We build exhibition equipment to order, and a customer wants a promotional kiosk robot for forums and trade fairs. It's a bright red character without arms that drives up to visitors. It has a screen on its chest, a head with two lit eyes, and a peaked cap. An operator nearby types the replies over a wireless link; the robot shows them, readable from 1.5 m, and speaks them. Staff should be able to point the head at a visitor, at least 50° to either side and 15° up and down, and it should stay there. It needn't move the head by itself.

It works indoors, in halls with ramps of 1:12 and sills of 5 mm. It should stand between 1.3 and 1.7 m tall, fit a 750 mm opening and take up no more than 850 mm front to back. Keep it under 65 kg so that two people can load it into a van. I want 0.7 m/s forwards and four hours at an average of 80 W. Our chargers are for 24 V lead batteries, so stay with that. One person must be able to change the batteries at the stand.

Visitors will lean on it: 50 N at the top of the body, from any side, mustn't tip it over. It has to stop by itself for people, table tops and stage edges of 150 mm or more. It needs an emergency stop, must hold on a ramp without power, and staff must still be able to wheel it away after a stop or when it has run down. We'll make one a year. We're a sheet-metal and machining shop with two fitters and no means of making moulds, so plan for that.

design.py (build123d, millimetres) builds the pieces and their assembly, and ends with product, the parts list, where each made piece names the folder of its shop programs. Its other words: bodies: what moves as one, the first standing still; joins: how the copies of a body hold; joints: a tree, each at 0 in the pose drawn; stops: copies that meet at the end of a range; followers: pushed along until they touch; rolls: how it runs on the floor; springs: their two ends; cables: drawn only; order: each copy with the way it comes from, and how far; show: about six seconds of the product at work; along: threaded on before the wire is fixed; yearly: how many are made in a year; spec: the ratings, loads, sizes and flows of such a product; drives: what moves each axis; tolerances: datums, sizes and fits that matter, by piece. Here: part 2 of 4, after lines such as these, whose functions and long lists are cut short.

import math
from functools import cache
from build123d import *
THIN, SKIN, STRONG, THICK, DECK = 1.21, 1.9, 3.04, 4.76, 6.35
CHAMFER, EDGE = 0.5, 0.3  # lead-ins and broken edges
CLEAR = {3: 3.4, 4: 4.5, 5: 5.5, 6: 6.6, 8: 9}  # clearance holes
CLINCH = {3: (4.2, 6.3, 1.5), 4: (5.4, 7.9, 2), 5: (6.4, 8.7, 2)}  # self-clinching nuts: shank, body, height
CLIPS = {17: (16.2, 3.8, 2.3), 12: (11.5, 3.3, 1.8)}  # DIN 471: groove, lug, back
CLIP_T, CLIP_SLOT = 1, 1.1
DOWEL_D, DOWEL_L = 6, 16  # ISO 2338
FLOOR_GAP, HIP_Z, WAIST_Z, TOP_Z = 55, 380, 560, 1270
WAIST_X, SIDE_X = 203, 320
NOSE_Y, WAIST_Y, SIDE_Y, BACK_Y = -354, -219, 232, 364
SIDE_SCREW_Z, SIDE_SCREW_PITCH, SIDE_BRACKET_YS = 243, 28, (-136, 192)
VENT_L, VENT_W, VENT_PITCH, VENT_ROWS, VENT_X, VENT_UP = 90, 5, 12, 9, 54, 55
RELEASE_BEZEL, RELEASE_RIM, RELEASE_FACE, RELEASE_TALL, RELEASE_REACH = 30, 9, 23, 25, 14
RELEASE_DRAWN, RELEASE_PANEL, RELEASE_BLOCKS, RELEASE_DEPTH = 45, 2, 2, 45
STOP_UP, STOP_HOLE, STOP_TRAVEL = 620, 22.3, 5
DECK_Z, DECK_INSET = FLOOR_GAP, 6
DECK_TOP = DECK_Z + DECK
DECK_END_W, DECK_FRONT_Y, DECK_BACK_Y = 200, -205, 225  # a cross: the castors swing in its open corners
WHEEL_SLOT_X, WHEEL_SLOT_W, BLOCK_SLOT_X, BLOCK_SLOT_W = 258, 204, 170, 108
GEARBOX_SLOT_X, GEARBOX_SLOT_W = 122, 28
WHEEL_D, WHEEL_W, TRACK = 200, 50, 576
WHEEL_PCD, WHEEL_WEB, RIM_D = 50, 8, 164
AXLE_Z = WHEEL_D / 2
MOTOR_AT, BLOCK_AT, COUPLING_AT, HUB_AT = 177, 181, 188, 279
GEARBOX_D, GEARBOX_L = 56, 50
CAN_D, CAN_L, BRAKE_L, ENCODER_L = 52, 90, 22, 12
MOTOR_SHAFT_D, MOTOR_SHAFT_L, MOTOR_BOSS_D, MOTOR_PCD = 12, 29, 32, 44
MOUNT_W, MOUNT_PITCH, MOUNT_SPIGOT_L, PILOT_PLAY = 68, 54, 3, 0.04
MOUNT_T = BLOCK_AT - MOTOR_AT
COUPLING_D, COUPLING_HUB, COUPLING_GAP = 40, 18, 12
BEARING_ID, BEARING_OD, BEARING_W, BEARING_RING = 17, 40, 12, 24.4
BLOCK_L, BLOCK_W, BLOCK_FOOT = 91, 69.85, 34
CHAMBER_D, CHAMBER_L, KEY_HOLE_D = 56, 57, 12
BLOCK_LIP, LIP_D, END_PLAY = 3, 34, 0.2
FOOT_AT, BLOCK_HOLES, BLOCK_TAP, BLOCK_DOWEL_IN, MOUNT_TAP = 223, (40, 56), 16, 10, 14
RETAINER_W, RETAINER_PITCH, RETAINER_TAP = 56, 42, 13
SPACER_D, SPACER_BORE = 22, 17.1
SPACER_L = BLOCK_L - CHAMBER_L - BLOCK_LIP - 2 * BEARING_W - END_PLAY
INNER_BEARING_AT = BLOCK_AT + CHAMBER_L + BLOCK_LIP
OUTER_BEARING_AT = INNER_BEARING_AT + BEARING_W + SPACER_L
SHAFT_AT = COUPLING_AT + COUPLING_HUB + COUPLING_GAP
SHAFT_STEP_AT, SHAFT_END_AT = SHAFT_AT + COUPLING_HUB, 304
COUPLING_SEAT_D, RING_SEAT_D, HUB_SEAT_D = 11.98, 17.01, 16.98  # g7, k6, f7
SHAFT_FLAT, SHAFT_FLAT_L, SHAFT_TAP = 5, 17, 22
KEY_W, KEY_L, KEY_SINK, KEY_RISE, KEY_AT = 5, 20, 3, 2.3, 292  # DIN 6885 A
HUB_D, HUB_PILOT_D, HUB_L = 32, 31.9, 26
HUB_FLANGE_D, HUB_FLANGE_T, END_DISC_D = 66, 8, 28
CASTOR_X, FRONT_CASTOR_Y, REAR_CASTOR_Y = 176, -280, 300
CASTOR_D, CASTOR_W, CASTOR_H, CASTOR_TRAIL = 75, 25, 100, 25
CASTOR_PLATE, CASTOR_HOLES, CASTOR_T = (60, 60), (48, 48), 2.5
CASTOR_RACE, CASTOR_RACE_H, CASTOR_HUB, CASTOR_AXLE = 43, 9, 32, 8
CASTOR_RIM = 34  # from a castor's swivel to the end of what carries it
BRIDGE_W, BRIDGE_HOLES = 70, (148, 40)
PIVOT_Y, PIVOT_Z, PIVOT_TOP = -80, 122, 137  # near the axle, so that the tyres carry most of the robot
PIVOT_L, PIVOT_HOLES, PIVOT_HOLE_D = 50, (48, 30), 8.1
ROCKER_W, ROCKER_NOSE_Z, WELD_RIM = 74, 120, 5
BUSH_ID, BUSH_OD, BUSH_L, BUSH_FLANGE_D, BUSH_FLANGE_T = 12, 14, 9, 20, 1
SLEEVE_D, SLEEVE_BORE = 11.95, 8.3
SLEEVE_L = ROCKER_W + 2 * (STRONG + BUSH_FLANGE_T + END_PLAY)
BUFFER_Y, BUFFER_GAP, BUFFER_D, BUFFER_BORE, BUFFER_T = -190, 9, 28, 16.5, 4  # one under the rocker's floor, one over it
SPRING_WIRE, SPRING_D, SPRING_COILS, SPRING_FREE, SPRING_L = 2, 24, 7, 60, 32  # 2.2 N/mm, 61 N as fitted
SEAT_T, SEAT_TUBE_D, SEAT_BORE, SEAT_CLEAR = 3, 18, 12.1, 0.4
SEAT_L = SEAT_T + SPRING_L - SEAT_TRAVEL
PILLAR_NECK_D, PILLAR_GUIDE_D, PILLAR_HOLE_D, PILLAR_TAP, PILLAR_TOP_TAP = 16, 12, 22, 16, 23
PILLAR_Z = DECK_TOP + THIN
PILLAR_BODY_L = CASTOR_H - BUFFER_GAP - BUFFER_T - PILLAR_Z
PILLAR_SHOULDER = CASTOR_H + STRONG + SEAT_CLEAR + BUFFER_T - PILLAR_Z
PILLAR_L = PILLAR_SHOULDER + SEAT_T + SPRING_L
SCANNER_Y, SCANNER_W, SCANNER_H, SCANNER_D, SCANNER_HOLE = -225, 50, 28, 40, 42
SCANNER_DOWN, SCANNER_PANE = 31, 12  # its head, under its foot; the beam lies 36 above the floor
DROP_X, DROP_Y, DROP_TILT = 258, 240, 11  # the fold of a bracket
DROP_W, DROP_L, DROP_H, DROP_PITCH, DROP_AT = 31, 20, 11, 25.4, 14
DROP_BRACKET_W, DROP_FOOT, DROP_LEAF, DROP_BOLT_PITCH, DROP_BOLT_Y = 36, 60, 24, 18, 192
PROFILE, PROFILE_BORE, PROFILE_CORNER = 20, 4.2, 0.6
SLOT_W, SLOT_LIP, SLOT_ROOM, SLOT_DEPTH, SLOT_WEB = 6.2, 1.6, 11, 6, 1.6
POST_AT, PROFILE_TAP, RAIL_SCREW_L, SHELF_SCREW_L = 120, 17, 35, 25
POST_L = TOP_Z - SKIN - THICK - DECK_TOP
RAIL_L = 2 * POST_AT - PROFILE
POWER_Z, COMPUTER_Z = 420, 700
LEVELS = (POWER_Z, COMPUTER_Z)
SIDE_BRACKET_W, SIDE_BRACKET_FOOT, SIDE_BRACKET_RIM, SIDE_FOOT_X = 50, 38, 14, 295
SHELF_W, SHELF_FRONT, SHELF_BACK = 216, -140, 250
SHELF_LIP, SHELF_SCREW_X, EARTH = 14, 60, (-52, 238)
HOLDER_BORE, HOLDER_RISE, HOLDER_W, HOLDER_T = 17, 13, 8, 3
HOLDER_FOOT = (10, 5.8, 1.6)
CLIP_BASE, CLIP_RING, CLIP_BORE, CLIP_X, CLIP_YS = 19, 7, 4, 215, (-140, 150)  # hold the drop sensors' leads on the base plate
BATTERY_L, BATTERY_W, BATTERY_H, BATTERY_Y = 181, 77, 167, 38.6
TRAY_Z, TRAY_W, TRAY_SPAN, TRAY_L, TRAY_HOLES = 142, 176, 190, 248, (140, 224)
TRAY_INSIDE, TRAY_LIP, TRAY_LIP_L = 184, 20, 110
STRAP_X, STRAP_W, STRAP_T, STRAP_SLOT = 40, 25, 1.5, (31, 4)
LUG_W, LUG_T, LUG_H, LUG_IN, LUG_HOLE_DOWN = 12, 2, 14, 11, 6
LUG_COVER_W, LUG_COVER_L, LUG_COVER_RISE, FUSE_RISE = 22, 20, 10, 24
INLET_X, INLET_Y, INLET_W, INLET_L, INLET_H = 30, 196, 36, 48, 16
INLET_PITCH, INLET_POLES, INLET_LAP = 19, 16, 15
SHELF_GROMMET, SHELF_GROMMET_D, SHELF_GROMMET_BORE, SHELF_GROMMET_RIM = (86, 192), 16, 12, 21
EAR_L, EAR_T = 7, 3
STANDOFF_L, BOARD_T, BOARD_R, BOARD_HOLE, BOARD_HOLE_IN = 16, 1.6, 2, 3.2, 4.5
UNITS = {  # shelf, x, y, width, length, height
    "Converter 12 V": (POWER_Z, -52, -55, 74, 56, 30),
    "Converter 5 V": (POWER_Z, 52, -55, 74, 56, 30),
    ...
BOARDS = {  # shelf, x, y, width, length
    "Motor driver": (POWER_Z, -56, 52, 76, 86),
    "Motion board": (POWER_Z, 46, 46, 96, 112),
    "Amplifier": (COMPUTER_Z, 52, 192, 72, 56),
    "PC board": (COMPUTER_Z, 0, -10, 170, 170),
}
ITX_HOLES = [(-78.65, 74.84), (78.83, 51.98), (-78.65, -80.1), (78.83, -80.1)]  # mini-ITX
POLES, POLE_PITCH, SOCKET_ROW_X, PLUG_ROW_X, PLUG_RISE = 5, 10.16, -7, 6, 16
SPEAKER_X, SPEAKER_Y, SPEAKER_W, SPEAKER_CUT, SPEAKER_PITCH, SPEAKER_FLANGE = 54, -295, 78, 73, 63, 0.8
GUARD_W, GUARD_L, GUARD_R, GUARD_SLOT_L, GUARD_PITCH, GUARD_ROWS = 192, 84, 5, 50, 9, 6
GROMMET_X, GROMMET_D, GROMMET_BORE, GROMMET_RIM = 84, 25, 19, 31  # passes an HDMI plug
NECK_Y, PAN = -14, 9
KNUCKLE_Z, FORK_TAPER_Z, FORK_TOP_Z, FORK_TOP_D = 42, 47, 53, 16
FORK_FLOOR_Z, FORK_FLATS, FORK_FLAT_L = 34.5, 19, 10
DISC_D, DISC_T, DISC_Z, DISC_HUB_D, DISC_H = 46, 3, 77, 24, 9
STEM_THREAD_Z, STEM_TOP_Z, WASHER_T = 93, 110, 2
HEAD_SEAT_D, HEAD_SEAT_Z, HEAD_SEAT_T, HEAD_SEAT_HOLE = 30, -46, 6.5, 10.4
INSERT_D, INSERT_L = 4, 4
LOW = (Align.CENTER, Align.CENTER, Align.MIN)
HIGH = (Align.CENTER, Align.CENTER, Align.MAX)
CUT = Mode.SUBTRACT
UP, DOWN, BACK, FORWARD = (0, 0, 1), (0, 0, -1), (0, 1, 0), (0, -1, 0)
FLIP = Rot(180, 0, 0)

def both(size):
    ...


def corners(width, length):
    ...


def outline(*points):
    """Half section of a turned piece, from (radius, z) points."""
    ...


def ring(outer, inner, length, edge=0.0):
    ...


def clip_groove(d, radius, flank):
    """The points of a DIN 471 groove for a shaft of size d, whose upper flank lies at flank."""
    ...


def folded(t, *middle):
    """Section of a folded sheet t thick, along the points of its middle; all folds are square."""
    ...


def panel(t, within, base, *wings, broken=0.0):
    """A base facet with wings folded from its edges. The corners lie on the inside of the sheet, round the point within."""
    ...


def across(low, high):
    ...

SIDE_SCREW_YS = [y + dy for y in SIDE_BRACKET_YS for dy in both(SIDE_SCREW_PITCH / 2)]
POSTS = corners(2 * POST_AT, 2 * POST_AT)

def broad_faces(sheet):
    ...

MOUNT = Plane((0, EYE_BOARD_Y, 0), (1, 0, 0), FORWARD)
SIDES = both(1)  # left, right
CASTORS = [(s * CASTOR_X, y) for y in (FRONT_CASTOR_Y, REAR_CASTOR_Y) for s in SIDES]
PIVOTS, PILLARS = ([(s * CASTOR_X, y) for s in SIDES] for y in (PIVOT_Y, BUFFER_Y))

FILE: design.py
PIVOT_DOWELS = [(x, 0) for x in both(PIVOT_HOLES[0] / 2)]
DECK_DOWELS = [(px + x, py + y) for px, py in PIVOTS for x, y in PIVOT_DOWELS]
DECK_HOLES = {  # what is bolted to the base plate: its thickness, negative on the underside, and its holes
    "Pivot bracket": (STRONG, [(px + x, py + y) for px, py in PIVOTS for x, y in corners(*PIVOT_HOLES)]),
    "Castor bridge": (THICK, [(x, REAR_CASTOR_Y + y) for x, y in corners(*BRIDGE_HOLES)]),
    "Battery tray": (SKIN, corners(*TRAY_HOLES)),
    "Side bracket": (STRONG, [(s * SIDE_FOOT_X, y) for s in SIDES for y in SIDE_SCREW_YS]),
    "Sensor bracket": (-SKIN, [(x + dx, y) for x, y in corners(2 * DROP_X, 2 * DROP_BOLT_Y) for dx in both(DROP_BOLT_PITCH / 2)]),
}
DECK_BOLTS = [hole for _, holes in DECK_HOLES.values() for hole in holes]
SPEAKERS = [(x, SPEAKER_Y) for x in both(SPEAKER_X)]
SPEAKER_HOLES = [(sx + x, sy + y) for sx, sy in SPEAKERS for x, y in corners(SPEAKER_PITCH, SPEAKER_PITCH)]
SCANNER_EARS = [(x, 0) for x in both(SCANNER_W / 2 + EAR_L)]
SCANNER_HOLES = [(x, SCANNER_Y) for x, _ in SCANNER_EARS]
MOTOR_HOLES = list(PolarLocations(MOTOR_PCD / 2, 4, 45, rotate=False))
WHEEL_HOLES = list(PolarLocations(WHEEL_PCD / 2, 4, 45, rotate=False))
SHAFT_L, COLLAR_AT = SHAFT_END_AT - SHAFT_AT, OUTER_BEARING_AT + BEARING_W
SET_SCREWS_AT = (COUPLING_AT + COUPLING_HUB / 2, SHAFT_AT + COUPLING_HUB / 2)
BLOCK_FACE = Pos(-BLOCK_FOOT, 0, FOOT_AT - BLOCK_AT) * Rot(0, -90, 0)  # the foot, which is screwed to the rocker
BLOCK_DOWELS = [(0, y) for y in both(BLOCK_HOLES[1] / 2)]


def make_base_plate(broken=EDGE):
    front, back = NOSE_Y + DECK_INSET, BACK_Y - DECK_INSET
    with BuildPart() as plate:
        with BuildSketch() as plan:
            for width, start, end in (DECK_END_W, front, back), (2 * (SIDE_X - DECK_INSET), DECK_FRONT_Y, DECK_BACK_Y):
                with Locations((0, (start + end) / 2)):
                    Rectangle(width, end - start)
            with GridLocations(2 * SIDE_X, 0, 2, 1):  # slots for wheels, bearing blocks and gearboxes, open to the sides
                Rectangle(2 * (SIDE_X - WHEEL_SLOT_X), WHEEL_SLOT_W, mode=CUT)
                Rectangle(2 * (SIDE_X - BLOCK_SLOT_X), BLOCK_SLOT_W, mode=CUT)
                Rectangle(2 * (SIDE_X - GEARBOX_SLOT_X), GEARBOX_SLOT_W, mode=CUT)
            fillet(plan.vertices(), DECK_INSET)
            for d, holes in ((CLEAR[6], DECK_BOLTS + PILLARS), (DOWEL_D, DECK_DOWELS), (CLEAR[5], POSTS), (SPEAKER_CUT, SPEAKERS),
                             (CLEAR[4], SPEAKER_HOLES), (SCANNER_HOLE, [(0, SCANNER_Y)]), (CLINCH[4][0], SCANNER_HOLES)):
                with Locations(holes):
                    Circle(d / 2, mode=CUT)
        extrude(amount=DECK)
        if broken:
            chamfer([edge for face in broad_faces(plate) for edge in face.outer_wire().edges()], broken)
    return plate.part


def make_motor_mount():
    """Its bore takes the gearbox's boss, and its spigot enters the bearing block."""
    with BuildPart() as mount:
        with BuildSketch():
            RectangleRounded(MOUNT_W, MOUNT_W, (MOUNT_W - MOUNT_PITCH) / 2)
        extrude(amount=MOUNT_T)
        Cylinder((CHAMBER_D - PILOT_PLAY) / 2, MOUNT_T + MOUNT_SPIGOT_L, align=LOW)
        chamfer(mount.edges().sort_by(Axis.Z)[-1], CHAMFER)
        Hole(MOTOR_BOSS_D / 2)  # H7
        chamfer(mount.faces().sort_by(Axis.Z)[0].inner_wires().edges(), CHAMFER)
        with Locations(*MOTOR_HOLES, *corners(MOUNT_PITCH, MOUNT_PITCH)):
            Hole(CLEAR[5] / 2)
    return mount.part


def make_gearbox():
    with BuildPart() as box:
        Cylinder(GEARBOX_D / 2, GEARBOX_L, align=HIGH)
        chamfer(box.edges().filter_by(GeomType.CIRCLE), 0.4)
        Cylinder((MOTOR_BOSS_D - PILOT_PLAY) / 2, 4, align=LOW)
        with Locations(MOTOR_HOLES):
            Hole(2.5, 10)
        Hole(MOTOR_SHAFT_D / 2 + 0.1, 10)
    return box.part


MOTOR_END = -GEARBOX_L - CAN_L
MOTOR_PLUGS = {"motor": MOTOR_END + 12, "brake": MOTOR_END - BRAKE_L / 2, "encoder": MOTOR_END - BRAKE_L - ENCODER_L / 2}


def motor_section(name, d, top, length):
    """One of the drums behind the gearbox, with its plug."""
    with BuildPart() as drum:
        with Locations((0, 0, top)):
            Cylinder(d / 2, length, align=HIGH)
        fillet(drum.edges().group_by(Axis.Z)[0], 1.5)
        with Locations((CAN_D / 2 - 2, 0, MOTOR_PLUGS[name])):
            Box(12, 14, 8)
    return drum.part


def make_motor():
    return motor_section("motor", CAN_D, -GEARBOX_L, CAN_L)


def make_motor_brake():
    """Springs apply it, and its coil lifts it."""
    return motor_section("brake", CAN_D - 4, MOTOR_END, BRAKE_L)


def make_motor_encoder():
    return motor_section("encoder", CAN_D - 8, MOTOR_END - BRAKE_L, ENCODER_L)


def make_motor_shaft():
    with BuildPart() as shaft:
        with Locations((0, 0, -10)):
            Cylinder(MOTOR_SHAFT_D / 2, MOTOR_SHAFT_L + 10, align=LOW)
        chamfer(shaft.edges().group_by(Axis.Z)[-1], 0.4)
        with Locations((SHAFT_FLAT + 1, 0, MOTOR_SHAFT_L)):
            Box(2, MOTOR_SHAFT_D, SHAFT_FLAT_L, align=HIGH, mode=CUT)
    return shaft.part


def jaws(start, count):
    with BuildSketch() as claws:
        with PolarLocations(0, count, start):
            Polygon((0, 0), (COUPLING_D, -13), (COUPLING_D, 13), align=None)
        Circle(COUPLING_D / 2, mode=Mode.INTERSECT)
        Circle(10, mode=CUT)
    return claws.sketch


def make_coupling_hub():
    with BuildPart() as hub:
        Cylinder(COUPLING_D / 2, COUPLING_HUB, align=LOW)
        extrude(Pos(0, 0, COUPLING_HUB) * jaws(30, 3), amount=COUPLING_GAP - 1, dir=UP)
        Hole(MOTOR_SHAFT_D / 2 + 0.01)
        with Locations(Pos(0, 0, COUPLING_HUB / 2) * Rot(0, 90, 0)):
            Cylinder(3, COUPLING_D, align=LOW, mode=CUT)
    return hub.part


def make_coupling_spider():
    with BuildPart() as spider:
        with BuildSketch(Plane.XY.offset(0.5)):
            Circle(COUPLING_D / 2 - 0.5)
            Circle(7, mode=CUT)
            add(jaws(30, 6), mode=CUT)
        extrude(amount=COUPLING_GAP - 1)
    return spider.part


def make_bearing_block():
    with BuildPart() as block:
        with Locations((-BLOCK_FOOT, 0)):
            Box(BLOCK_FOOT + BLOCK_W / 2, BLOCK_W, BLOCK_L, align=(Align.MIN, Align.CENTER, Align.MIN))
        Hole(LIP_D / 2)
        Cylinder(CHAMBER_D / 2, CHAMBER_L, align=LOW, mode=CUT)  # H7: holds the coupling, and centres the motor
        with Locations((0, 0, BLOCK_L)):
            Hole(BEARING_OD / 2, BLOCK_L - CHAMBER_L - BLOCK_LIP)  # H7, for two 6203
        rims = block.edges().filter_by(GeomType.CIRCLE).sort_by(Axis.Z)
        chamfer([rims[0], rims[-1]], CHAMFER)
        with Locations([(x, y, BLOCK_L) for x, y in corners(RETAINER_PITCH, RETAINER_PITCH)]):
            Hole(2, RETAINER_TAP)
        with Locations(corners(MOUNT_PITCH, MOUNT_PITCH)):
            Hole(2.5, MOUNT_TAP)
        with Locations(BLOCK_FACE):
            with Locations(corners(*BLOCK_HOLES)):
                Hole(3, BLOCK_TAP)
            with Locations(BLOCK_DOWELS):
                Hole(DOWEL_D / 2, BLOCK_DOWEL_IN + 1)
        with Locations([Pos(0, 0, station - BLOCK_AT) * Rot(0, 90, 0) for station in SET_SCREWS_AT]):  # for the coupling's set screws
            Cylinder(KEY_HOLE_D / 2, BLOCK_W, align=LOW, mode=CUT)
    return block.part


def make_bearing_retainer():
    with BuildPart() as retainer:
        with BuildSketch():
            RectangleRounded(RETAINER_W, RETAINER_W, (RETAINER_W - RETAINER_PITCH) / 2)
            Circle(LIP_D / 2, mode=CUT)
            with Locations(corners(RETAINER_PITCH, RETAINER_PITCH)):
                Circle(CLEAR[4] / 2, mode=CUT)
        extrude(amount=SKIN)
    return retainer.part


def make_inner_ring():
    return ring(BEARING_RING, BEARING_ID, BEARING_W)


def make_outer_ring():
    return ring(BEARING_OD, BEARING_RING + 0.2, BEARING_W)


def make_bearing_spacer():
    return ring(SPACER_D, SPACER_BORE, SPACER_L, EDGE)


def make_wheel_shaft():
    """From the coupling's end; flat and keyway face +x."""
    end, seat, hub = COUPLING_SEAT_D / 2, RING_SEAT_D / 2, HUB_SEAT_D / 2
    step, collar, shoulder = SHAFT_STEP_AT - SHAFT_AT, COLLAR_AT - SHAFT_AT, HUB_AT - SHAFT_AT
    with BuildPart() as shaft:
        revolve(outline((0, 0), (end - CHAMFER, 0), (end, CHAMFER), (end, step), (seat - CHAMFER, step), (seat, step + CHAMFER),
                        *clip_groove(BEARING_ID, seat, INNER_BEARING_AT - SHAFT_AT), (seat, collar),
                        (SPACER_D / 2, collar), (SPACER_D / 2, shoulder), (hub, shoulder), (hub, SHAFT_L - CHAMFER),
                        (hub - CHAMFER, SHAFT_L), (0, SHAFT_L)), Axis.Z)
        with Locations((SHAFT_FLAT + 1, 0, 0)):
            Box(2, MOTOR_SHAFT_D, SHAFT_FLAT_L, align=LOW, mode=CUT)
        with BuildSketch(Plane.YZ.offset(BEARING_ID / 2 - KEY_SINK)):
            with Locations((0, KEY_AT - SHAFT_AT)):
                SlotOverall(KEY_L, KEY_W, rotation=90)
        extrude(amount=KEY_W, mode=CUT)
        with Locations((0, 0, SHAFT_L)):
            Hole(4, SHAFT_TAP)
    return shaft.part


def make_key():
    with BuildPart() as key:
        with BuildSketch():
            SlotOverall(KEY_L, KEY_W)
        extrude(amount=KEY_W)
        chamfer(key.faces().filter_by(Axis.Z).edges(), 0.3)
    return key.part


@cache
def make_circlip(d):
    groove, lug, back = CLIPS[d]
    with BuildPart() as clip:
        with BuildSketch():
            with Locations((0, 0.2 * back)):
                Circle(groove / 2 + 0.8 * back)
            with Locations((0, -0.3 * groove)):
                Rectangle(10.1, groove, align=(Align.CENTER, Align.MAX))
            Circle(groove / 2 + lug, mode=Mode.INTERSECT)
            Circle(groove / 2, mode=CUT)
            Rectangle(3.3, d, align=(Align.CENTER, Align.MAX), mode=CUT)
            with PolarLocations(groove / 2 + lug - 1.7, 2, -90 - 340 / d, 1360 / d):  # for the pliers
                Circle(0.85, mode=CUT)
        extrude(amount=CLIP_T)
    return clip.part


def make_wheel_hub():
    with BuildPart() as hub:
        Cylinder(HUB_FLANGE_D / 2, HUB_FLANGE_T, align=LOW)
        Cylinder(HUB_PILOT_D / 2, HUB_L, align=LOW)
        Hole(BEARING_ID / 2)
        rims = hub.edges().filter_by(GeomType.CIRCLE).group_by(Axis.Z)
        chamfer(rims[0] + rims[-1], CHAMFER)
        Box(BEARING_ID / 2 + KEY_RISE, KEY_W, HUB_L, align=(Align.MIN, Align.CENTER, Align.MIN), mode=CUT)
        with Locations(WHEEL_HOLES):
            Hole(3)
    return hub.part


def make_end_disc():
    """Draws the hub against the shaft's collar."""
    return ring(END_DISC_D, CLEAR[8], THICK)


def make_wheel_centre():
    """About the middle of the tread."""
    web, rim = HUB_AT + HUB_FLANGE_T - TRACK / 2, WHEEL_W / 2 - 2
    with BuildPart() as centre:
        revolve(outline((HUB_D / 2, web), (RIM_D / 2 - 4, web), (RIM_D / 2 - 4, -rim), (RIM_D / 2, -rim), (RIM_D / 2, rim),
                        (RIM_D / 2 - 4, rim),
                        (RIM_D / 2 - 6, web + WHEEL_WEB), (HUB_D / 2, web + WHEEL_WEB)), Axis.Z)
        with Locations(WHEEL_HOLES):
            Hole(CLEAR[6] / 2)
        with PolarLocations(54, 6):
            Hole(15)
    return centre.part


def make_tyre():
    with BuildPart() as tyre:
        Cylinder(WHEEL_D / 2, WHEEL_W)
        fillet(tyre.edges().filter_by(GeomType.CIRCLE), 8)
        Hole(RIM_D / 2)
    return tyre.part


# ---- Castors, their bridge and the rockers

CASTOR_AXLE_AT = Vector(-CASTOR_TRAIL, 0, CASTOR_D / 2 - CASTOR_H)
ROCKER_SWING = math.degrees(math.atan(BUFFER_GAP / (PIVOT_Y - BUFFER_Y + BUFFER_D / 2)))


def make_castor_plate():
    floor = 2 * CASTOR_T + CASTOR_RACE_H
    with BuildPart() as plate:
        with BuildSketch():
            RectangleRounded(*CASTOR_PLATE, 2.5 * CASTOR_T)
            with Locations(corners(*CASTOR_HOLES)):
                Circle(CLEAR[6] / 2, mode=CUT)
        extrude(amount=-CASTOR_T)
        with Locations((0, 0, -CASTOR_T)):
            Cone(0.46 * CASTOR_RACE, 0.36 * CASTOR_RACE, 0.45 * CASTOR_RACE_H, align=HIGH)  # upper ball race
        Cylinder(CASTOR_AXLE / 2 + 1, floor + 0.2, align=HIGH)  # king pin, riveted under the fork
        with Locations((0, 0, -floor - 0.2)):
            Cone(0.6 * CASTOR_AXLE, 0.8 * CASTOR_AXLE + 1, 0.3 * CASTOR_AXLE, align=HIGH)
    return plate.part


def make_castor_fork():
    top = -CASTOR_T - CASTOR_RACE_H
    with BuildPart() as fork:
        with BuildSketch(Plane.YZ):
            with Locations((0, top - CASTOR_H)):
                RectangleRounded(CASTOR_HUB + 2 * CASTOR_T, 2 * CASTOR_H, 2.5 * CASTOR_T)
                RectangleRounded(CASTOR_HUB, 2 * CASTOR_H - 2 * CASTOR_T, 1.5 * CASTOR_T, mode=CUT)
        extrude(amount=CASTOR_D, both=True)
        with BuildSketch(Plane.XZ):
            with Locations((CASTOR_AXLE_AT.X, CASTOR_AXLE_AT.Z)):
                Circle(1.3 * CASTOR_AXLE)
            with Locations((0, top - CASTOR_RACE_H / 2)):
                Rectangle(CASTOR_RACE, CASTOR_RACE_H)
            make_hull()
        extrude(amount=CASTOR_D, both=True, mode=Mode.INTERSECT)
        with Locations((0, 0, top)):
            Cone(CASTOR_RACE / 2, 0.46 * CASTOR_RACE, 0.5 * CASTOR_RACE_H, align=LOW)  # lower ball race
            Hole(CASTOR_AXLE / 2 + 1.1, CASTOR_RACE_H)
        with Locations(Pos(CASTOR_AXLE_AT) * Rot(90, 0, 0)):
            Cylinder(CASTOR_AXLE / 2, CASTOR_HUB + 2 * CASTOR_T + 1.6 * CASTOR_AXLE)
        for side in SIDES:  # bolt head and nut
            with BuildSketch(Plane(CASTOR_AXLE_AT + (0, side * (CASTOR_HUB / 2 + CASTOR_T), 0), (1, 0, 0), (0, side, 0))):
                RegularPolygon(0.8 * CASTOR_AXLE, 6, major_radius=False)
            extrude(amount=0.65 * CASTOR_AXLE)
    return fork.part


def make_castor_wheel():
    with BuildPart() as wheel:
        with Locations(Pos(CASTOR_AXLE_AT) * Rot(90, 0, 0)):
            Cylinder(CASTOR_D / 2, CASTOR_W)
            fillet(wheel.edges().filter_by(GeomType.CIRCLE), 0.16 * CASTOR_W)
            with Locations([(0, 0, z) for z in both(CASTOR_W / 2)]):
                Cylinder(0.33 * CASTOR_D, 0.6 * CASTOR_W, mode=CUT)
            Cylinder(0.9 * CASTOR_AXLE + 2, CASTOR_HUB - 0.4)
            Hole(CASTOR_AXLE / 2 + 0.1)
    return wheel.part

def make_castor_bridge():
    """Its middle lies on the base plate, and each wing holds a rear castor."""
    foot, wing = THICK / 2, CASTOR_H - DECK_TOP + THICK / 2
    leg, tip = (DECK_END_W - THICK) / 2, CASTOR_X + CASTOR_RIM
    with BuildPart() as bridge:
        extrude(Plane.XZ * folded(THICK, (-tip, wing), (-leg, wing), (-leg, foot), (leg, foot), (leg, wing), (tip, wing)),
                amount=BRIDGE_W / 2, both=True)
        with Locations(corners(*BRIDGE_HOLES) + [(s * CASTOR_X + x, y) for s in SIDES for x, y in corners(*CASTOR_HOLES)]):
            Hole(CLEAR[6] / 2)
    return bridge.part


def channel(inside, floor, top):
    wall = (inside + STRONG) / 2
    return folded(STRONG, (-wall, top), (-wall, floor + STRONG / 2), (wall, floor + STRONG / 2), (wall, top))


def make_rocker():
    """About its pivot, which is x; the castor hangs under its nose, and its plate is welded across its tail."""
    castor, pillar, tail = (y - PIVOT_Y for y in (FRONT_CASTOR_Y, BUFFER_Y, -BLOCK_FOOT - DECK))
    nose, top = castor - CASTOR_RIM, PIVOT_TOP - PIVOT_Z
    with BuildPart() as rocker:
        extrude(Plane.XZ.offset(-tail) * channel(ROCKER_W, CASTOR_H - PIVOT_Z, top), amount=tail - nose, dir=FORWARD)
        with BuildSketch(Plane.YZ):  # its walls fall away under the sloping skirt
            Polygon((nose, ROCKER_NOSE_Z - PIVOT_Z), (pillar, top), (nose, top), align=None)
        extrude(amount=ROCKER_W, both=True, mode=CUT)
        with Locations([(x, castor + y) for x, y in corners(*CASTOR_HOLES)]):
            Hole(CLEAR[6] / 2)
        with Locations((0, pillar)):
            Hole(PILLAR_HOLE_D / 2)
        with Locations(Rot(0, 90, 0)):
            Hole(BUSH_OD / 2)
    return rocker.part


def make_rocker_plate():
    """Carries the bearing block. x is the station along the axle, and y the height over it."""
    inner, outer = CASTOR_X - ROCKER_W / 2 - STRONG - WELD_RIM, FOOT_AT + BLOCK_HOLES[0] / 2 + 10
    top, floor, bottom = PIVOT_TOP - AXLE_Z + WELD_RIM, CASTOR_H - AXLE_Z - WELD_RIM, -BLOCK_W / 2 - 2
    with BuildPart() as plate:
        with BuildSketch() as plan:
            Polygon((inner, top), (inner, floor), (BLOCK_AT + 10, bottom), (outer, bottom), (outer, top), align=None)
            fillet(plan.vertices(), WELD_RIM)
            with Locations((FOOT_AT, 0)):
                for d, holes in (CLEAR[6], corners(*BLOCK_HOLES)), (DOWEL_D, BLOCK_DOWELS):
                    with Locations(holes):
                        Circle(d / 2, mode=CUT)
        extrude(amount=DECK / 2, both=True)
    return plate.part


def make_pivot_bracket():
    with BuildPart() as bracket:
        extrude(Plane.XZ * channel(SLEEVE_L, 0, PIVOT_TOP - DECK_TOP), amount=PIVOT_L / 2, both=True)
        for d, holes in (CLEAR[6], corners(*PIVOT_HOLES)), (DOWEL_D, PIVOT_DOWELS):
            with Locations(holes):
                Hole(d / 2)
        with Locations(Pos(0, 0, PIVOT_Z - DECK_TOP) * Rot(0, 90, 0)):
            Hole(PIVOT_HOLE_D / 2)
    return bracket.part


def make_pivot_sleeve():
    return ring(SLEEVE_D, SLEEVE_BORE, SLEEVE_L, EDGE)


def make_bush():
    with BuildPart() as bush:
        Cylinder(BUSH_FLANGE_D / 2, BUSH_FLANGE_T, align=LOW)
        Cylinder(BUSH_OD / 2, BUSH_L - BUSH_FLANGE_T, align=HIGH)
        Hole(BUSH_ID / 2 + 0.02)
    return bush.part


def make_stop_pillar():
    """Its body carries one buffer, and its neck passes the rocker's floor. The spring seat rests on the neck, and slides on the guide."""
    with BuildPart() as pillar:
        for d, length in (BUFFER_D, PILLAR_BODY_L), (PILLAR_NECK_D, PILLAR_SHOULDER), (PILLAR_GUIDE_D, PILLAR_L):
            Cylinder(d / 2, length, align=LOW)
        rims = pillar.edges().filter_by(GeomType.CIRCLE).sort_by(Axis.Z)
        chamfer([rims[0], rims[-1]], CHAMFER)
        Hole(3, PILLAR_TAP)
        with Locations((0, 0, PILLAR_L)):
            Hole(3, PILLAR_TOP_TAP)
    return pillar.part


def make_pillar_shim():
    return ring(BUFFER_D, CLEAR[6], THIN)


def make_spring_seat():
    """The upper buffer is glued under it. Its tube guides the spring, and ends the travel on the stop disc."""
    with BuildPart() as seat:
        Cylinder(BUFFER_D / 2, SEAT_T, align=LOW)
        Cylinder(SEAT_TUBE_D / 2, SEAT_L, align=LOW)
        Hole(SEAT_BORE / 2)
        rims = seat.edges().filter_by(GeomType.CIRCLE).group_by(Axis.Z)
        chamfer(rims[0] + rims[-1], CHAMFER)
    return seat.part


def make_rocker_spring():
    return ring(SPRING_D, SPRING_D - 2 * SPRING_WIRE, SPRING_L)


def make_stop_disc():
    return ring(BUFFER_D, CLEAR[6], THICK)


def make_rocker_buffer():
    return ring(BUFFER_D, BUFFER_BORE, BUFFER_T)


# ---- Sensors

DROP_SLOPE = Rot(-DROP_TILT, 0, 0)
ON_LEAF = DROP_SLOPE * Pos(0, DROP_AT, SKIN)
DROP_HOLES = [(x, 0) for x in both(DROP_PITCH / 2)]
DROP_PLACES = [f"{end} {hand} drop" for end in ("front", "rear") for hand in ("left", "right")]


def make_sensor_bracket():
    """About its fold: the foot lies under the base plate, so that the beam clears the hem, and the leaf slopes down toward +y."""
    heel, fold, tip = (Vector(DROP_BRACKET_W / 2, y) for y in (-DROP_FOOT, 0, DROP_LEAF))
    with BuildPart() as bracket:
        add(panel(SKIN, Vector(0, 0, -DROP_LEAF), across(heel, fold), across(fold, tip.rotate(Axis.X, -DROP_TILT))))
        with Locations([(x, DROP_BOLT_Y - DROP_Y) for x in both(DROP_BOLT_PITCH / 2)]):
            Hole(CLEAR[6] / 2)
        with Locations(ON_LEAF):
            with Locations(DROP_HOLES):
                Hole(CLINCH[3][0] / 2, SKIN)
    return bracket.part


def make_drop_sensor():
    """It looks toward +y. Its output conducts only while it sees the floor."""
    with BuildPart() as sensor:
        Box(DROP_W, DROP_L, DROP_H, align=LOW)
        fillet(sensor.edges().filter_by(Axis.Z), 1.5)
        with Locations(DROP_HOLES):
            Hole(BOARD_HOLE / 2)
        with Locations((0, DROP_L / 2, DROP_H / 2)):
            Box(16, 1, 8, mode=CUT)  # lens
        with Locations(Pos(0, -DROP_L / 2, DROP_H / 2) * Rot(90, 0, 0)):
            Cylinder(3, 4, align=LOW)  # cable sleeve
    return sensor.part


def make_laser_scanner():
    """It stands on the base plate, and its head hangs through. Each of its two outputs conducts only while that field is free."""
    with BuildPart() as scanner:
        Box(SCANNER_W, SCANNER_W, SCANNER_H, align=LOW)
        fillet(scanner.edges().filter_by(Axis.Z), 6)
        with BuildSketch():
            SlotCenterToCenter(SCANNER_W + 2 * EAR_L, 2 * EAR_L)
            with Locations(SCANNER_EARS):
                Circle(CLEAR[4] / 2, mode=CUT)
        extrude(amount=EAR_T)
        Cylinder(SCANNER_D / 2, SCANNER_DOWN - SCANNER_PANE - 2, align=HIGH)
        Cylinder(SCANNER_D / 2 - 1, SCANNER_DOWN, align=HIGH)  # pane
        fillet(scanner.edges().sort_by(Axis.Z)[0], 2)
        with Locations((0, SCANNER_W / 2, SCANNER_H / 2)):
            Box(12, 8, 7)  # socket
    return scanner.part


def make_deck_clip():
    """The lead runs along x. The clip is drawn closed."""
    with BuildPart() as clip:
        with BuildSketch():
            RectangleRounded(CLIP_BASE, CLIP_BASE, 2)
        extrude(amount=2)
        with Locations(Pos(0, 0, CLIP_RING / 2 + 1) * Rot(0, 90, 0)):
            Cylinder(CLIP_RING / 2, HOLDER_W)
            Hole(CLIP_BORE / 2)
    return clip.part


# ---- Frame


@cache
def profile_section():
    """20 x 20 aluminium profile, slot 6."""
    face, floor, web = PROFILE / 2, PROFILE / 2 - SLOT_DEPTH, SLOT_WEB / math.sqrt(2)
    half = [(face, SLOT_W / 2), (face - SLOT_LIP, SLOT_W / 2), (face - SLOT_LIP, SLOT_ROOM / 2), (SLOT_ROOM / 2 + web, SLOT_ROOM / 2),
            (floor, floor - web)]
    with BuildSketch() as section:
        Rectangle(PROFILE, PROFILE)
        chamfer(section.vertices(), PROFILE_CORNER)
        with PolarLocations(0, 4):
            Polygon(*half, *((x, -y) for x, y in half[::-1]), align=None, mode=CUT)
        Circle(PROFILE_BORE / 2, mode=CUT)
    return section.sketch


def make_post():
    with BuildPart() as post:
        extrude(profile_section(), amount=POST_L, dir=UP)
        with Locations((0, 0, 0), (0, 0, POST_L)):
            Hole(2.5, PROFILE_TAP)
        with Locations([Pos(0, 0, z - PROFILE / 2 - DECK_TOP) * Rot(0, 90, 0) for z in LEVELS]):
            Hole(CLEAR[5] / 2)
    return post.part


def make_cross_rail():
    with BuildPart() as rail:
        extrude(profile_section(), amount=RAIL_L / 2, both=True)
        with Locations([(0, 0, z) for z in both(RAIL_L / 2)]):
            Hole(2.5, PROFILE_TAP)
        with Locations([Pos(0, 0, z) * Rot(0, 90, 0) for z in both(SHELF_SCREW_X)]):
            Hole(CLEAR[5] / 2)
    return rail.part


def make_cable_holder():
    """A quarter turn locks its foot in the slot, which runs along x. The tie is drawn closed and in one with its block."""
    length, width, height = HOLDER_FOOT
    with BuildPart() as holder:
        with BuildSketch():
            RectangleRounded(PROFILE, PROFILE - 6, 2)
        extrude(amount=HOLDER_T)
        Cylinder(width / 2 - 0.1, SLOT_LIP, align=HIGH)
        with BuildSketch(Plane.XY.offset(-SLOT_LIP)):
            SlotOverall(length, width, rotation=90)
        extrude(amount=-height)
        with Locations(Pos(0, 0, HOLDER_RISE) * Rot(0, 90, 0)):
            Cylinder(HOLDER_RISE - HOLDER_T + 1, HOLDER_W)
            Hole(HOLDER_BORE / 2)
    return holder.part


def make_side_bracket():
    """Stands on the base plate; the skirt lies against x = 0."""
    holes = SIDE_SCREW_Z - DECK_TOP
    with BuildPart() as bracket:
        extrude(Plane.XZ * folded(STRONG, (-SIDE_BRACKET_FOOT, STRONG / 2), (-STRONG / 2, STRONG / 2),
                                  (-STRONG / 2, holes + SIDE_BRACKET_RIM)), amount=SIDE_BRACKET_W / 2, both=True)
        for y in both(SIDE_SCREW_PITCH / 2):
            with Locations((SIDE_FOOT_X - SIDE_X, y, 0)):
                Hole(CLEAR[6] / 2)
            with Locations(Pos(0, y, holes) * Rot(0, 90, 0)):
                Hole(CLINCH[5][0] / 2)
    return bracket.part


def make_battery_tray():
    """A stool over the motors. Lips keep the batteries in from the sides, so that they slide out through the door."""
    foot, top = SKIN / 2, TRAY_Z - DECK_TOP - SKIN / 2
    leg, lip, toe = TRAY_SPAN / 2, (TRAY_INSIDE + SKIN) / 2, TRAY_L / 2
    with BuildPart() as tray:
        extrude(Plane.YZ * folded(SKIN, (-toe, foot), (-leg, foot), (-leg, top), (leg, top), (leg, foot), (toe, foot)),
                amount=TRAY_W / 2, both=True)
        extrude(Plane.XZ * folded(SKIN, (-lip, top + TRAY_LIP), (-lip, top), (lip, top), (lip, top + TRAY_LIP)),
                amount=TRAY_LIP_L / 2, both=True)
        with BuildSketch():
            with Locations(corners(*TRAY_HOLES)):
                Circle(CLEAR[6] / 2)
            with Locations(corners(2 * STRAP_X, 2 * (BATTERY_Y + STRAP_T) + BATTERY_W - 1)):
                SlotOverall(*STRAP_SLOT)
        extrude(amount=TRAY_Z, mode=CUT)
    return tray.part


def make_battery_strap():
    """Drawn tight round both batteries and the tray's top. Its cam buckle faces the door, and is in one with it."""
    width, height = 2 * BATTERY_Y + BATTERY_W, BATTERY_H + SKIN
    with BuildPart() as strap:
        with BuildSketch(Plane.YZ):
            with Locations((0, height / 2 - SKIN)):
                RectangleRounded(width + 2 * STRAP_T, height + 2 * STRAP_T, STRAP_T + EDGE)
                RectangleRounded(width, height, EDGE, mode=CUT)
        extrude(amount=STRAP_W / 2, both=True)
        with Locations((0, width / 2, 0.6 * BATTERY_H)):
            Box(STRAP_W + 8, 12, 40, align=(Align.CENTER, Align.MIN, Align.CENTER))
    return strap.part


def ear_holes(name):
    return [(0, y) for y in both(UNITS[name][4] / 2 + EAR_L)]


def board_holes(name):
    width, length = BOARDS[name][3:]
    return ITX_HOLES if name == "PC board" else corners(width - 2 * BOARD_HOLE_IN, length - 2 * BOARD_HOLE_IN)


def on_shelf(table, holes, level):
    return [(row[1] + x, row[2] + y) for name, row in table.items() if row[0] == level for x, y in holes(name)]


SHELF_HOLES = corners(2 * SHELF_SCREW_X, 2 * POST_AT)
INLETS = [(x, INLET_Y) for x in both(-INLET_X)]
INLET_HOLES = [(x, -INLET_L / 4) for x in both(INLET_PITCH / 2)]
UNDER_SHELF = [(x + dx, y + dy) for x, y in INLETS for dx, dy in INLET_HOLES]


def shelf(level, *more):
    lip = (SHELF_W - SKIN) / 2
    with BuildPart() as sheet:
        extrude(Plane.YZ.rotated((0, 0, 90)).offset(SHELF_FRONT) * folded(SKIN, (-lip, SHELF_LIP), (-lip, SKIN / 2), (lip, SKIN / 2),
            (lip, SHELF_LIP)), amount=SHELF_BACK - SHELF_FRONT, dir=BACK)
        for d, holes in ((CLINCH[5][0], SHELF_HOLES), (CLINCH[4][0], on_shelf(UNITS, ear_holes, level)),
                         (CLINCH[3][0], on_shelf(BOARDS, board_holes, level)), *more):
            with Locations(holes):
                Hole(d / 2)
    return sheet.part


def make_power_shelf():
    return shelf(POWER_Z, (CLINCH[4][0], [EARTH]), (CLINCH[3][0], UNDER_SHELF), (SHELF_GROMMET_D, [SHELF_GROMMET]))


def make_computer_shelf():
    return shelf(COMPUTER_Z)


def make_speaker_guard():
    """Lies under the base plate, and holds the nuts of both speakers."""
    with BuildPart() as guard:
        with BuildSketch():
            RectangleRounded(GUARD_W, GUARD_L, GUARD_R)
            with GridLocations(2 * SPEAKER_X, 0, 2, 1):
                with GridLocations(0, GUARD_PITCH, 1, GUARD_ROWS):
                    SlotOverall(GUARD_SLOT_L, VENT_W, mode=CUT)
                with Locations(corners(SPEAKER_PITCH, SPEAKER_PITCH)):
                    Circle(CLINCH[3][0] / 2, mode=CUT)
        extrude(amount=SKIN)
    return guard.part


# ---- Electrics

MINUS_LUG, PLUS_LUG = (Pos(x, LUG_IN - BATTERY_W / 2, BATTERY_H) for x in both(BATTERY_L / 2 - LUG_IN))
LUG_SCREW = Pos(0, -LUG_T / 2, -LUG_HOLE_DOWN) * Rot(90, 0, 0)
SPEAKER_TAGS = (0, -31, -21)
CHARGE_PINS = [(3.8, 0), (-1.9, 3.3), (-1.9, -3.3)]  # sense, minus, plus


def make_battery():
    with BuildPart() as battery:
        Box(BATTERY_L, BATTERY_W, BATTERY_H, align=LOW)
        chamfer(battery.edges(), 1.5)
        with Locations(MINUS_LUG, PLUS_LUG):
            Box(2 * LUG_W, 2 * LUG_W, LUG_H, align=HIGH, mode=CUT)
            Box(LUG_W, LUG_T, LUG_H, align=HIGH)
            with Locations(LUG_SCREW):
                Hole(CLEAR[5] / 2, LUG_T)
    return battery.part


def lug_cover(rise):
    """An insulated terminal that goes over a lug. Its screw lies sunk in a well, so that no tool can bridge to it."""
    with BuildPart() as cover:
        with Locations((0, 0, rise)):
            Box(LUG_COVER_W, LUG_COVER_L, rise + LUG_H - 1, align=HIGH)
        fillet(cover.edges().filter_by(Axis.Z), 3)
        Box(LUG_W + 0.4, LUG_T, LUG_H, align=HIGH, mode=CUT)
        with Locations(LUG_SCREW):
            Cylinder(5.5, LUG_COVER_L, align=LOW, mode=CUT)
            Hole(2.5, LUG_COVER_L / 2)
    return cover.part


def make_main_fuse():
    return lug_cover(FUSE_RISE)


def make_minus_terminal():
    return lug_cover(LUG_COVER_RISE)


def battery_connector(tongue):
    """Both halves are alike, and one is turned over; the leads enter at -y."""
    with BuildPart() as half:
        Box(INLET_W, INLET_L, INLET_H)
        chamfer(half.edges().filter_by(Axis.Y), 1.5)
        with Locations((0, INLET_L / 2 - INLET_LAP, 0)):
            Box(INLET_W, INLET_LAP, INLET_H, align=(Align.CENTER, Align.MIN, tongue), mode=CUT)
        with Locations(INLET_HOLES):
            Hole(CLEAR[3] / 2)
    return half.part


def make_battery_socket():
    return battery_connector(Align.MAX)


def make_battery_plug():
    return battery_connector(Align.MIN)


def eared_case(name):
    width, length, height = UNITS[name][3:]
    with BuildPart() as case:
        Box(width, length, height, align=LOW)
        fillet(case.edges().filter_by(Axis.Z), 3)
        with BuildSketch():
            SlotCenterToCenter(length + 2 * EAR_L, 2 * EAR_L, rotation=90)
            with Locations(ear_holes(name)):
                Circle(CLEAR[4] / 2, mode=CUT)
        extrude(amount=EAR_T)
    return case.part


def make_converter():
    width, length, height = UNITS["Converter 12 V"][3:]
    with BuildPart() as converter:
        add(eared_case("Converter 12 V"))
        with Locations((0, 0, height)):
            with GridLocations(7, 0, 6, 1):
                Box(2, length, 8, align=LOW)  # fins
            with GridLocations(56, 0, 2, 1):
                Box(10, 40, 8, align=LOW)  # terminals, in and out
    return converter.part


def make_release_converter():
    with BuildPart() as converter:
        add(eared_case("Release converter"))
        with Locations((0, 12, UNITS["Release converter"][5])):
            Box(16, 8, 8, align=LOW)  # terminals: in, minus, out
    return converter.part


def make_contactor():
    with BuildPart() as contactor:
        add(eared_case("Contactor"))
        with Locations((0, 0, UNITS["Contactor"][5])):
            with Locations((-11, -12), (11, -12)):
                Cylinder(4, 8, align=LOW)  # main studs
            with Locations((0, 16)):
                Box(16, 6, 8, align=LOW)  # coil plug
    return contactor.part


def make_fuse_block():
    with BuildPart() as block:
        add(eared_case("Fuse block"))
        with Locations((0, 0, UNITS["Fuse block"][5])):
            with GridLocations(0, 60, 1, 2):
                Cylinder(4, 8, align=LOW)  # plus in front, minus behind
            with GridLocations(24, 20, 2, 2):
                Box(19, 5, 13, align=LOW)  # blade fuses
            with GridLocations(54, 20, 2, 2):
                Box(6, 12, 8, align=LOW)  # a plus and a minus terminal for each
    return block.part


def make_fuse_holder():
    with BuildPart() as holder:
        add(eared_case("Charge fuse"))
        with Locations((0, 0, UNITS["Charge fuse"][5])):
            Box(10, 28, 14, align=LOW)
            with GridLocations(0, 44, 1, 2):
                Cylinder(4, 8, align=LOW)
    return holder.part


def make_shell_socket():
    """The leads of the main switch and the charge socket part here, when the shell is lifted."""
    height = UNITS["Shell socket"][5]
    with BuildPart() as socket:
        add(eared_case("Shell socket"))
        with Locations((SOCKET_ROW_X, 0, height)):
            Box(8, POLES * POLE_PITCH, 8, align=LOW)  # screw terminals
        with Locations((PLUG_ROW_X, 0, height)):
            Box(8.4, POLES * POLE_PITCH + 0.4, 10, align=HIGH, mode=CUT)
    return socket.part


def make_shell_plug():
    with BuildPart() as plug:
        Box(12, POLES * POLE_PITCH + 4, PLUG_RISE, align=LOW)
        Box(8, POLES * POLE_PITCH, 9, align=HIGH)
    return plug.part


def make_router():
    with BuildPart() as router:
        add(eared_case("Router"))
        with Locations((0, 0, UNITS["Router"][5])):
            with GridLocations(26, 0, 3, 1):
                Box(15, 14, 8, align=LOW)  # supply, Ethernet, aerial
    return router.part


def bare_board(name):
    with BuildPart() as board:
        with BuildSketch():
            RectangleRounded(*BOARDS[name][3:], BOARD_R)
            with Locations(board_holes(name)):
                Circle(BOARD_HOLE / 2, mode=CUT)
        extrude(amount=BOARD_T)
    return board.part


def module(name, *parts):
    """A bought board with its larger parts: x, y, width, length, height."""
    with BuildPart() as board:
        add(bare_board(name))
        for x, y, width, length, height in parts:
            with Locations((x, y, BOARD_T)):
                Box(width, length, height, align=LOW)
    return board.part


def make_motion_board():
    return bare_board("Motion board")


def make_motor_driver():
    fins = [(x, 0, 2, 40, 22) for x in range(-24, 25, 6)]
    return module("Motor driver", (0, 0, 50, 40, 4), *fins, (0, -35, 48, 10, 12), (0, 35, 48, 10, 12))


def make_amplifier():
    fins = [(x, 0, 1.5, 20, 14) for x in range(-10, 11, 5)]
    return module("Amplifier", *fins, (0, -22, 44, 8, 10), (0, 22, 44, 8, 10))


def make_pc_board():
    fins = [(x, 0, 2, 70, 28) for x in range(-45, 16, 6)]
    return module("PC board", (-15, 0, 62, 70, 5), *fins, (45, -5, 6, 72, 30), (57, -5, 6, 72, 30), (0, 74, 136, 20, 20),
                  (0, -72, 90, 10, 10))


def make_speaker():
    cone = SPEAKER_CUT / 2 - 1.5
    with BuildPart() as speaker:
        revolve(outline((0, -34), (25, -34), (25, -20), (28, -20), (cone + 1, 0), (cone + 1, 2), (cone - 4, 3), (10, -15), (0, -12)),
                Axis.Z)
        with BuildSketch():
            RectangleRounded(SPEAKER_W, SPEAKER_W, 7)
            Circle(cone, mode=CUT)
            with Locations(corners(SPEAKER_PITCH, SPEAKER_PITCH)):
                Circle(2, mode=CUT)
        extrude(amount=SPEAKER_FLANGE)
        with Locations((0, SPEAKER_TAGS[1] + 4, SPEAKER_TAGS[2])):
            Box(10, 8, 2)
    return speaker.part


def panel_unit(collar, rise, thread, depth):
    with BuildPart() as unit:
        Cylinder(collar / 2, rise, align=LOW)
        fillet(unit.edges().group_by(Axis.Z)[-1], 1)
        Cylinder(thread / 2, depth, align=HIGH)
    return unit.part


@cache
def make_panel_nut(thread, flats, height):
    with BuildPart() as nut:
        with BuildSketch(Plane.XY.offset(-SKIN)):
            RegularPolygon(flats / 2, 6, major_radius=False)
            Circle(thread / 2, mode=CUT)
        extrude(amount=-height)
    return nut.part


def make_stop_body():
    with BuildPart() as body:
        add(panel_unit(29.5, 11, 22, 13))
        with Locations((0, 0, 11)):
            Hole(9.15, STOP_TRAVEL + 1)
    return body.part


def make_stop_head():
    with BuildPart() as head:
        with Locations((0, 0, 20)):
            Cylinder(20, 19, align=LOW)
            fillet(head.edges().group_by(Axis.Z)[-1], 9.5)
            Cylinder(9, 10, align=HIGH)
    return head.part


def make_stop_contacts():
    with BuildPart() as contacts:
        with Locations((0, 0, -13)):
            Box(29.5, 29.5, 6, align=HIGH)
            with GridLocations(10, 0, 2, 1):
                Box(9.7, 38, 34, align=HIGH)
    return contacts.part


def make_main_switch():
    with BuildPart() as switch:
        add(panel_unit(34, 10, 22, 32))
        with Locations((0, 0, 10)):
            Box(7, 30, 14, align=LOW)  # knob
        with Locations((-6, 0, -32), (6, 0, -32)):
            Cylinder(3, 10, align=HIGH)  # studs
    return switch.part


def make_release_head():
    with BuildPart() as head:
        with Locations((0, 0, RELEASE_RIM / 2)):
            Cylinder(RELEASE_BEZEL / 2, RELEASE_RIM)
        chamfer(head.edges().group_by(Axis.Z)[-1], 1.5)
        with Locations((0, 0, -8)):
            Cylinder(11, 16)  # M22 barrel through the panel
        with Locations((0, 11.5, -0.4 * RELEASE_PANEL)):
            Box(3, 2.4, 0.8 * RELEASE_PANEL)  # lug that sits in the hole's notch
        with Locations((0, 0, RELEASE_RIM / 2 + 1)):
            Cylinder(RELEASE_FACE / 2 + 0.15, RELEASE_RIM - 2, mode=Mode.SUBTRACT)  # pocket for the turning part
        with Locations((0, 0, -9)):
            Cylinder(8, 14, mode=Mode.SUBTRACT)
    return head.part


def make_release_nut():
    with BuildPart() as nut:
        with Locations((0, 0, -RELEASE_PANEL - 2.5)):
            Cylinder(14.3, 5)
            Cylinder(11, 5, mode=Mode.SUBTRACT)
            with PolarLocations(14.6, 12):
                Cylinder(1.2, 5, mode=Mode.SUBTRACT)  # grips for the ring spanner
    return nut.part


def make_release_handle():
    with BuildPart() as handle:
        with Locations((0, 0, RELEASE_RIM / 2 + 1.25)):
            Cylinder(RELEASE_FACE / 2, RELEASE_RIM - 1.5)
        with BuildSketch(Plane.XY.offset(RELEASE_RIM + 0.3)):
            with Locations((0, (RELEASE_REACH - 13) / 2)):
                RectangleRounded(8, RELEASE_REACH + 13, 3.5)
        extrude(amount=RELEASE_TALL - RELEASE_RIM - 0.3, taper=3)
        fillet(handle.edges().group_by(Axis.Z)[-1], 0.8)
        with Locations((0, RELEASE_REACH / 2 + 1, RELEASE_TALL)):
            Box(1.6, RELEASE_REACH - 5, 1, mode=Mode.SUBTRACT)  # white pointer line
    return handle.part.rotate(Axis.Z, RELEASE_DRAWN)


def make_release_contacts():
    deep = RELEASE_DEPTH - 20
    with BuildPart() as block:
        with Locations((0, 0, -16)):
            Box(30, 34, 8)  # carrier, clamped on the barrel
        with Locations((0, 0, -14)):
            Cylinder(11.05, 4, mode=Mode.SUBTRACT)
        with Locations((0, 0, -20 - deep / 2)):
            with GridLocations(20, 1, RELEASE_BLOCKS, 1):  # three places, 10 apart; of two blocks the middle stays free
                Box(9.8, 40, deep)
        with Locations((0, 0, -RELEASE_DEPTH)):
            with GridLocations(20, 30, RELEASE_BLOCKS, 2):
                Cylinder(3.3, 8, mode=Mode.SUBTRACT)
        with Locations((0, 0, -RELEASE_DEPTH + 3)):
            with GridLocations(20, 30, RELEASE_BLOCKS, 2):
                Cylinder(2.9, 2)  # terminal screws
                with Locations((0, 0, -1)):
                    Box(5, 0.8, 1.2, mode=Mode.SUBTRACT)
        with Locations((0, 0, -RELEASE_DEPTH + 8)):
            with GridLocations(20, 40, RELEASE_BLOCKS, 2):
                Box(5, 8, 4, mode=Mode.SUBTRACT)  # wire entries
    return block.part


def make_charge_socket():
    """It is live from the batteries, so its contacts are sleeves, sunk in the insulator."""
    with BuildPart() as socket:
        add(panel_unit(20, 8, 16, 12))
        with Locations(CHARGE_PINS):
            with Locations((0, 0, 8)):
                Hole(1.1, 9)
            with Locations((0, 0, -12)):
                Cylinder(1, 4, align=HIGH)  # solder cups
    return socket.part


def make_aerial():
    with BuildPart() as aerial:
        add(panel_unit(12, 24, 6, 12))
        with Locations(Pos(0, 0, 18) * Rot(-90, 0, 0)):
            Cone(5, 3.5, 90, align=LOW)
    return aerial.part


def grommet(hole, bore, rim):
    with BuildPart() as eye:
        with Locations((0, 0, 1), (0, 0, -SKIN - 1)):
            Cylinder(rim / 2, 2)
        fillet(eye.edges().filter_by(GeomType.CIRCLE), 0.8)
        Cylinder(hole / 2, SKIN, align=HIGH)
        Hole(bore / 2)
    return eye.part


def make_grommet():
    return grommet(GROMMET_D, GROMMET_BORE, GROMMET_RIM)


def make_shelf_grommet():
    return grommet(SHELF_GROMMET_D, SHELF_GROMMET_BORE, SHELF_GROMMET_RIM)


# ---- Standard fasteners

SCREW_HEADS = {  # head diameter, height, socket
    "ISO4762": {3: (5.5, 3, 2.5), 4: (7, 4, 3), 6: (10, 6, 5), 8: (13, 8, 6)},
    "ISO7380": {3: (5.7, 1.65, 2), 4: (7.6, 2.2, 2.5), 5: (9.5, 2.75, 3), 6: (10.5, 3.3, 4), 8: (14, 4.4, 5)},
}
NUTS = {"ISO10511": {6: (10, 7), 8: (13, 9.2), 10: (16, 11.4)}}  # flats, height


@cache
def make_fastener(name):
    kind, size = name.split()
    d, length = ([float(v) for v in size.lstrip("M").split("x")] + [0])[:2]
    with BuildPart() as part:
        if kind in SCREW_HEADS:
            head, height, socket = SCREW_HEADS[kind][d]
            top = head / 2 - 0.1 * d if kind == "ISO4762" else 0.22 * head
            revolve(outline((0, -length), (0.38 * d, -length), (d / 2, 0.12 * d - length), (d / 2, 0), (head / 2, 0),
                            *([(head / 2, 0.9 * height)] if kind == "ISO4762" else [(head / 2, 0.2 * height), (0.4 * head, 0.65 * height)]),
                            (top, height), (0, height)), Axis.Z)
            with BuildSketch(Plane.XY.offset(height)):
                RegularPolygon(socket / 2, 6, major_radius=False)
            extrude(amount=-0.55 * height, mode=CUT)
        elif kind == "ISO10642":
            revolve(outline((0, -length), (0.4 * d, -length), (d / 2, 0.1 * d - length), (d / 2, -0.62 * d), (1.12 * d, 0), (0, 0)), Axis.Z)
            with BuildSketch():
                RegularPolygon(0.3 * d, 6, major_radius=False)
            extrude(amount=-0.38 * d, mode=CUT)
        elif kind in NUTS:
            flats, height = NUTS[kind][d]
            with BuildSketch():
                RegularPolygon(flats / 2, 6, major_radius=False)
            extrude(amount=0.74 * height)
            Cylinder(0.47 * flats, height, align=LOW)
            Hole(d / 2)
        elif kind == "ISO4026":
            Cylinder(d / 2, length, align=HIGH)
            chamfer(part.edges().sort_by(Axis.Z)[0], 0.1 * d)
        elif kind == "ISO2338":
            Cylinder(d / 2, length, align=LOW)
            chamfer(part.edges().filter_by(GeomType.CIRCLE), 0.1 * d)
        elif kind == "CLINCH":
            shank, body, height = CLINCH[d]
            Cylinder(body / 2, height, align=LOW)
            Cylinder(shank / 2, 0.9, align=HIGH)
            Hole(d / 2)
        elif kind == "STANDOFF":
            add(ring(CLINCH[d][0], d, length))
        elif kind == "INSERT":
            Cylinder(INSERT_D / 2, length, align=HIGH)
            Hole(d / 2)
        else:  # ISO7089
            add(ring(2 * d, d + 0.5, WASHER_T))
    return part.part


def make_flanged_screw(length):
    """ISO 7380-2 M5: its flange spans the lips of a profile's slot."""
    with BuildPart() as screw:
        add(make_fastener(f"ISO7380 M5x{length}"))
        Cylinder(11.8 / 2, 1, align=LOW)
    return screw.part


# ---- Where the copies go. A fastener's z is its axis.


def facing(point, way, x=None):
    return Location(Plane(origin=point, x_dir=x, z_dir=way))


def within(outer, inner):
    return [a * b for a in outer for b in inner]


def spots(points, z=0):
    return [Pos(x, y, z) for x, y in points]


def behind(screws, grip):
    """The nuts for these screws."""
    return [screw * Pos(0, 0, -grip) * FLIP for screw in screws]


SKIRT = ["Skirt front", "Left skirt side", "Right skirt side", "Skirt back"]
TORSO = ["Torso front", "Left cheek", "Right cheek", "Left flank", "Right flank", "Torso back"]
AXLES = [facing((0, 0, AXLE_Z), (s, 0, 0), BACK) for s in SIDES]
ROCKERS = spots(PIVOTS, PIVOT_Z)
FORKS = [place * Rot(0, 0, -90) for place in spots(CASTORS, CASTOR_H)]
POST_FACE = POST_AT + PROFILE / 2
NECK = Pos(0, NECK_Y, TOP_Z)
SWIVEL = NECK * Rot(0, 0, PAN)
KNUCKLE = SWIVEL * Pos(0, 0, KNUCKLE_Z)
CLAMP = KNUCKLE * Pos(FORK_FLATS / 2, 0) * Rot(0, 90, 0)
HEAD = SWIVEL * Pos(0, 0, DISC_Z + DISC_H - HEAD_SEAT_Z)
BEHIND_FACE = HEAD * Location(MOUNT) * Rot(0, 180, 0)
SPRING_SEATS = spots(PILLARS, PILLAR_Z + PILLAR_SHOULDER)
DROP_BRACKETS = [Pos(s * DROP_X, y, DECK_Z - SKIN) * Rot(0, 0, turn) for y, turn in ((-DROP_Y, 180), (DROP_Y, 0)) for s in SIDES]
BATTERIES = [Rot(0, 0, angle) * Pos(0, -BATTERY_Y, TRAY_Z) for angle in (0, 180)]
INLET_TOP = POWER_Z + SKIN - STANDOFF_L

BEARINGS = within(AXLES, [Pos(0, 0, INNER_BEARING_AT), Pos(0, 0, OUTER_BEARING_AT)])


def along(station, frames=AXLES):
    return within(frames, [Pos(0, 0, station)])


AT = {
    "Base plate": [Pos(0, 0, DECK_Z)],
    **dict.fromkeys(["Motor mount", "Gearbox", "Drive motor", "Motor brake", "Motor encoder", "Motor shaft"], along(MOTOR_AT)),
    "Coupling hub": within(AXLES, [Pos(0, 0, COUPLING_AT), Pos(0, 0, SHAFT_AT + COUPLING_HUB) * FLIP]),
    "Coupling spider": along(COUPLING_AT + COUPLING_HUB),
    "Bearing block": along(BLOCK_AT),
    "Bearing retainer": along(BLOCK_AT + BLOCK_L),
    "Bearing inner ring": BEARINGS,
    "Bearing outer ring": BEARINGS,
    "Bearing spacer": along(INNER_BEARING_AT + BEARING_W),
    "Wheel shaft": along(SHAFT_AT),
    "Shaft circlip": along(INNER_BEARING_AT - CLIP_T),
    "Key": within(AXLES, [Pos(BEARING_ID / 2 - KEY_SINK, 0, KEY_AT) * Rot(0, 90, 0)]),
    "Wheel hub": along(HUB_AT),
    "End disc": along(HUB_AT + HUB_L),
    "Wheel centre": along(TRACK / 2),
    "Tyre": along(TRACK / 2),
    "Castor plate": spots(CASTORS, CASTOR_H),
    "Castor fork": FORKS,
    "Castor wheel": FORKS,
    "Castor bridge": [Pos(0, REAR_CASTOR_Y, DECK_TOP)],
    "Pivot bracket": spots(PIVOTS, DECK_TOP),
    "Rocker": ROCKERS,
    "Rocker plate": [facing((0, -BLOCK_FOOT - DECK / 2, AXLE_Z), (0, -s, 0), (s, 0, 0)) for s in SIDES],
    "Pivot sleeve": within(ROCKERS, [Rot(0, 90, 0) * Pos(0, 0, -SLEEVE_L / 2)]),
    "Pivot bush": within(ROCKERS, [Rot(0, angle, 0) * Pos(0, 0, ROCKER_W / 2 + STRONG) for angle in both(90)]),
    "Pillar shim": spots(PILLARS, DECK_TOP),
    "Stop pillar": spots(PILLARS, PILLAR_Z),
    "Spring seat": SPRING_SEATS,
    "Rocker spring": along(SEAT_T, SPRING_SEATS),
    "Stop disc": spots(PILLARS, PILLAR_Z + PILLAR_L),
    "Rocker buffer": within(spots(PILLARS, PILLAR_Z), [Pos(0, 0, PILLAR_BODY_L), Pos(0, 0, PILLAR_SHOULDER - BUFFER_T)]),
    "Laser scanner": [Pos(0, SCANNER_Y, DECK_TOP)],
    "Sensor bracket": DROP_BRACKETS,
    "Drop sensor": within(DROP_BRACKETS, [ON_LEAF]),
    "Deck clip": [Pos(s * CLIP_X, y, DECK_TOP) for y in CLIP_YS for s in SIDES],
    "Post": spots(POSTS, DECK_TOP),
    "Cross rail": [facing((0, y, z - PROFILE / 2), (1, 0, 0), UP) for z in LEVELS for y in both(POST_AT)],
    "Rail screw": [facing((math.copysign(POST_FACE, x), y, z - PROFILE / 2), (x, 0, 0)) for z in LEVELS for x, y in POSTS],
    "Shelf screw": [place * FLIP for z in LEVELS for place in spots(SHELF_HOLES, z - PROFILE)],
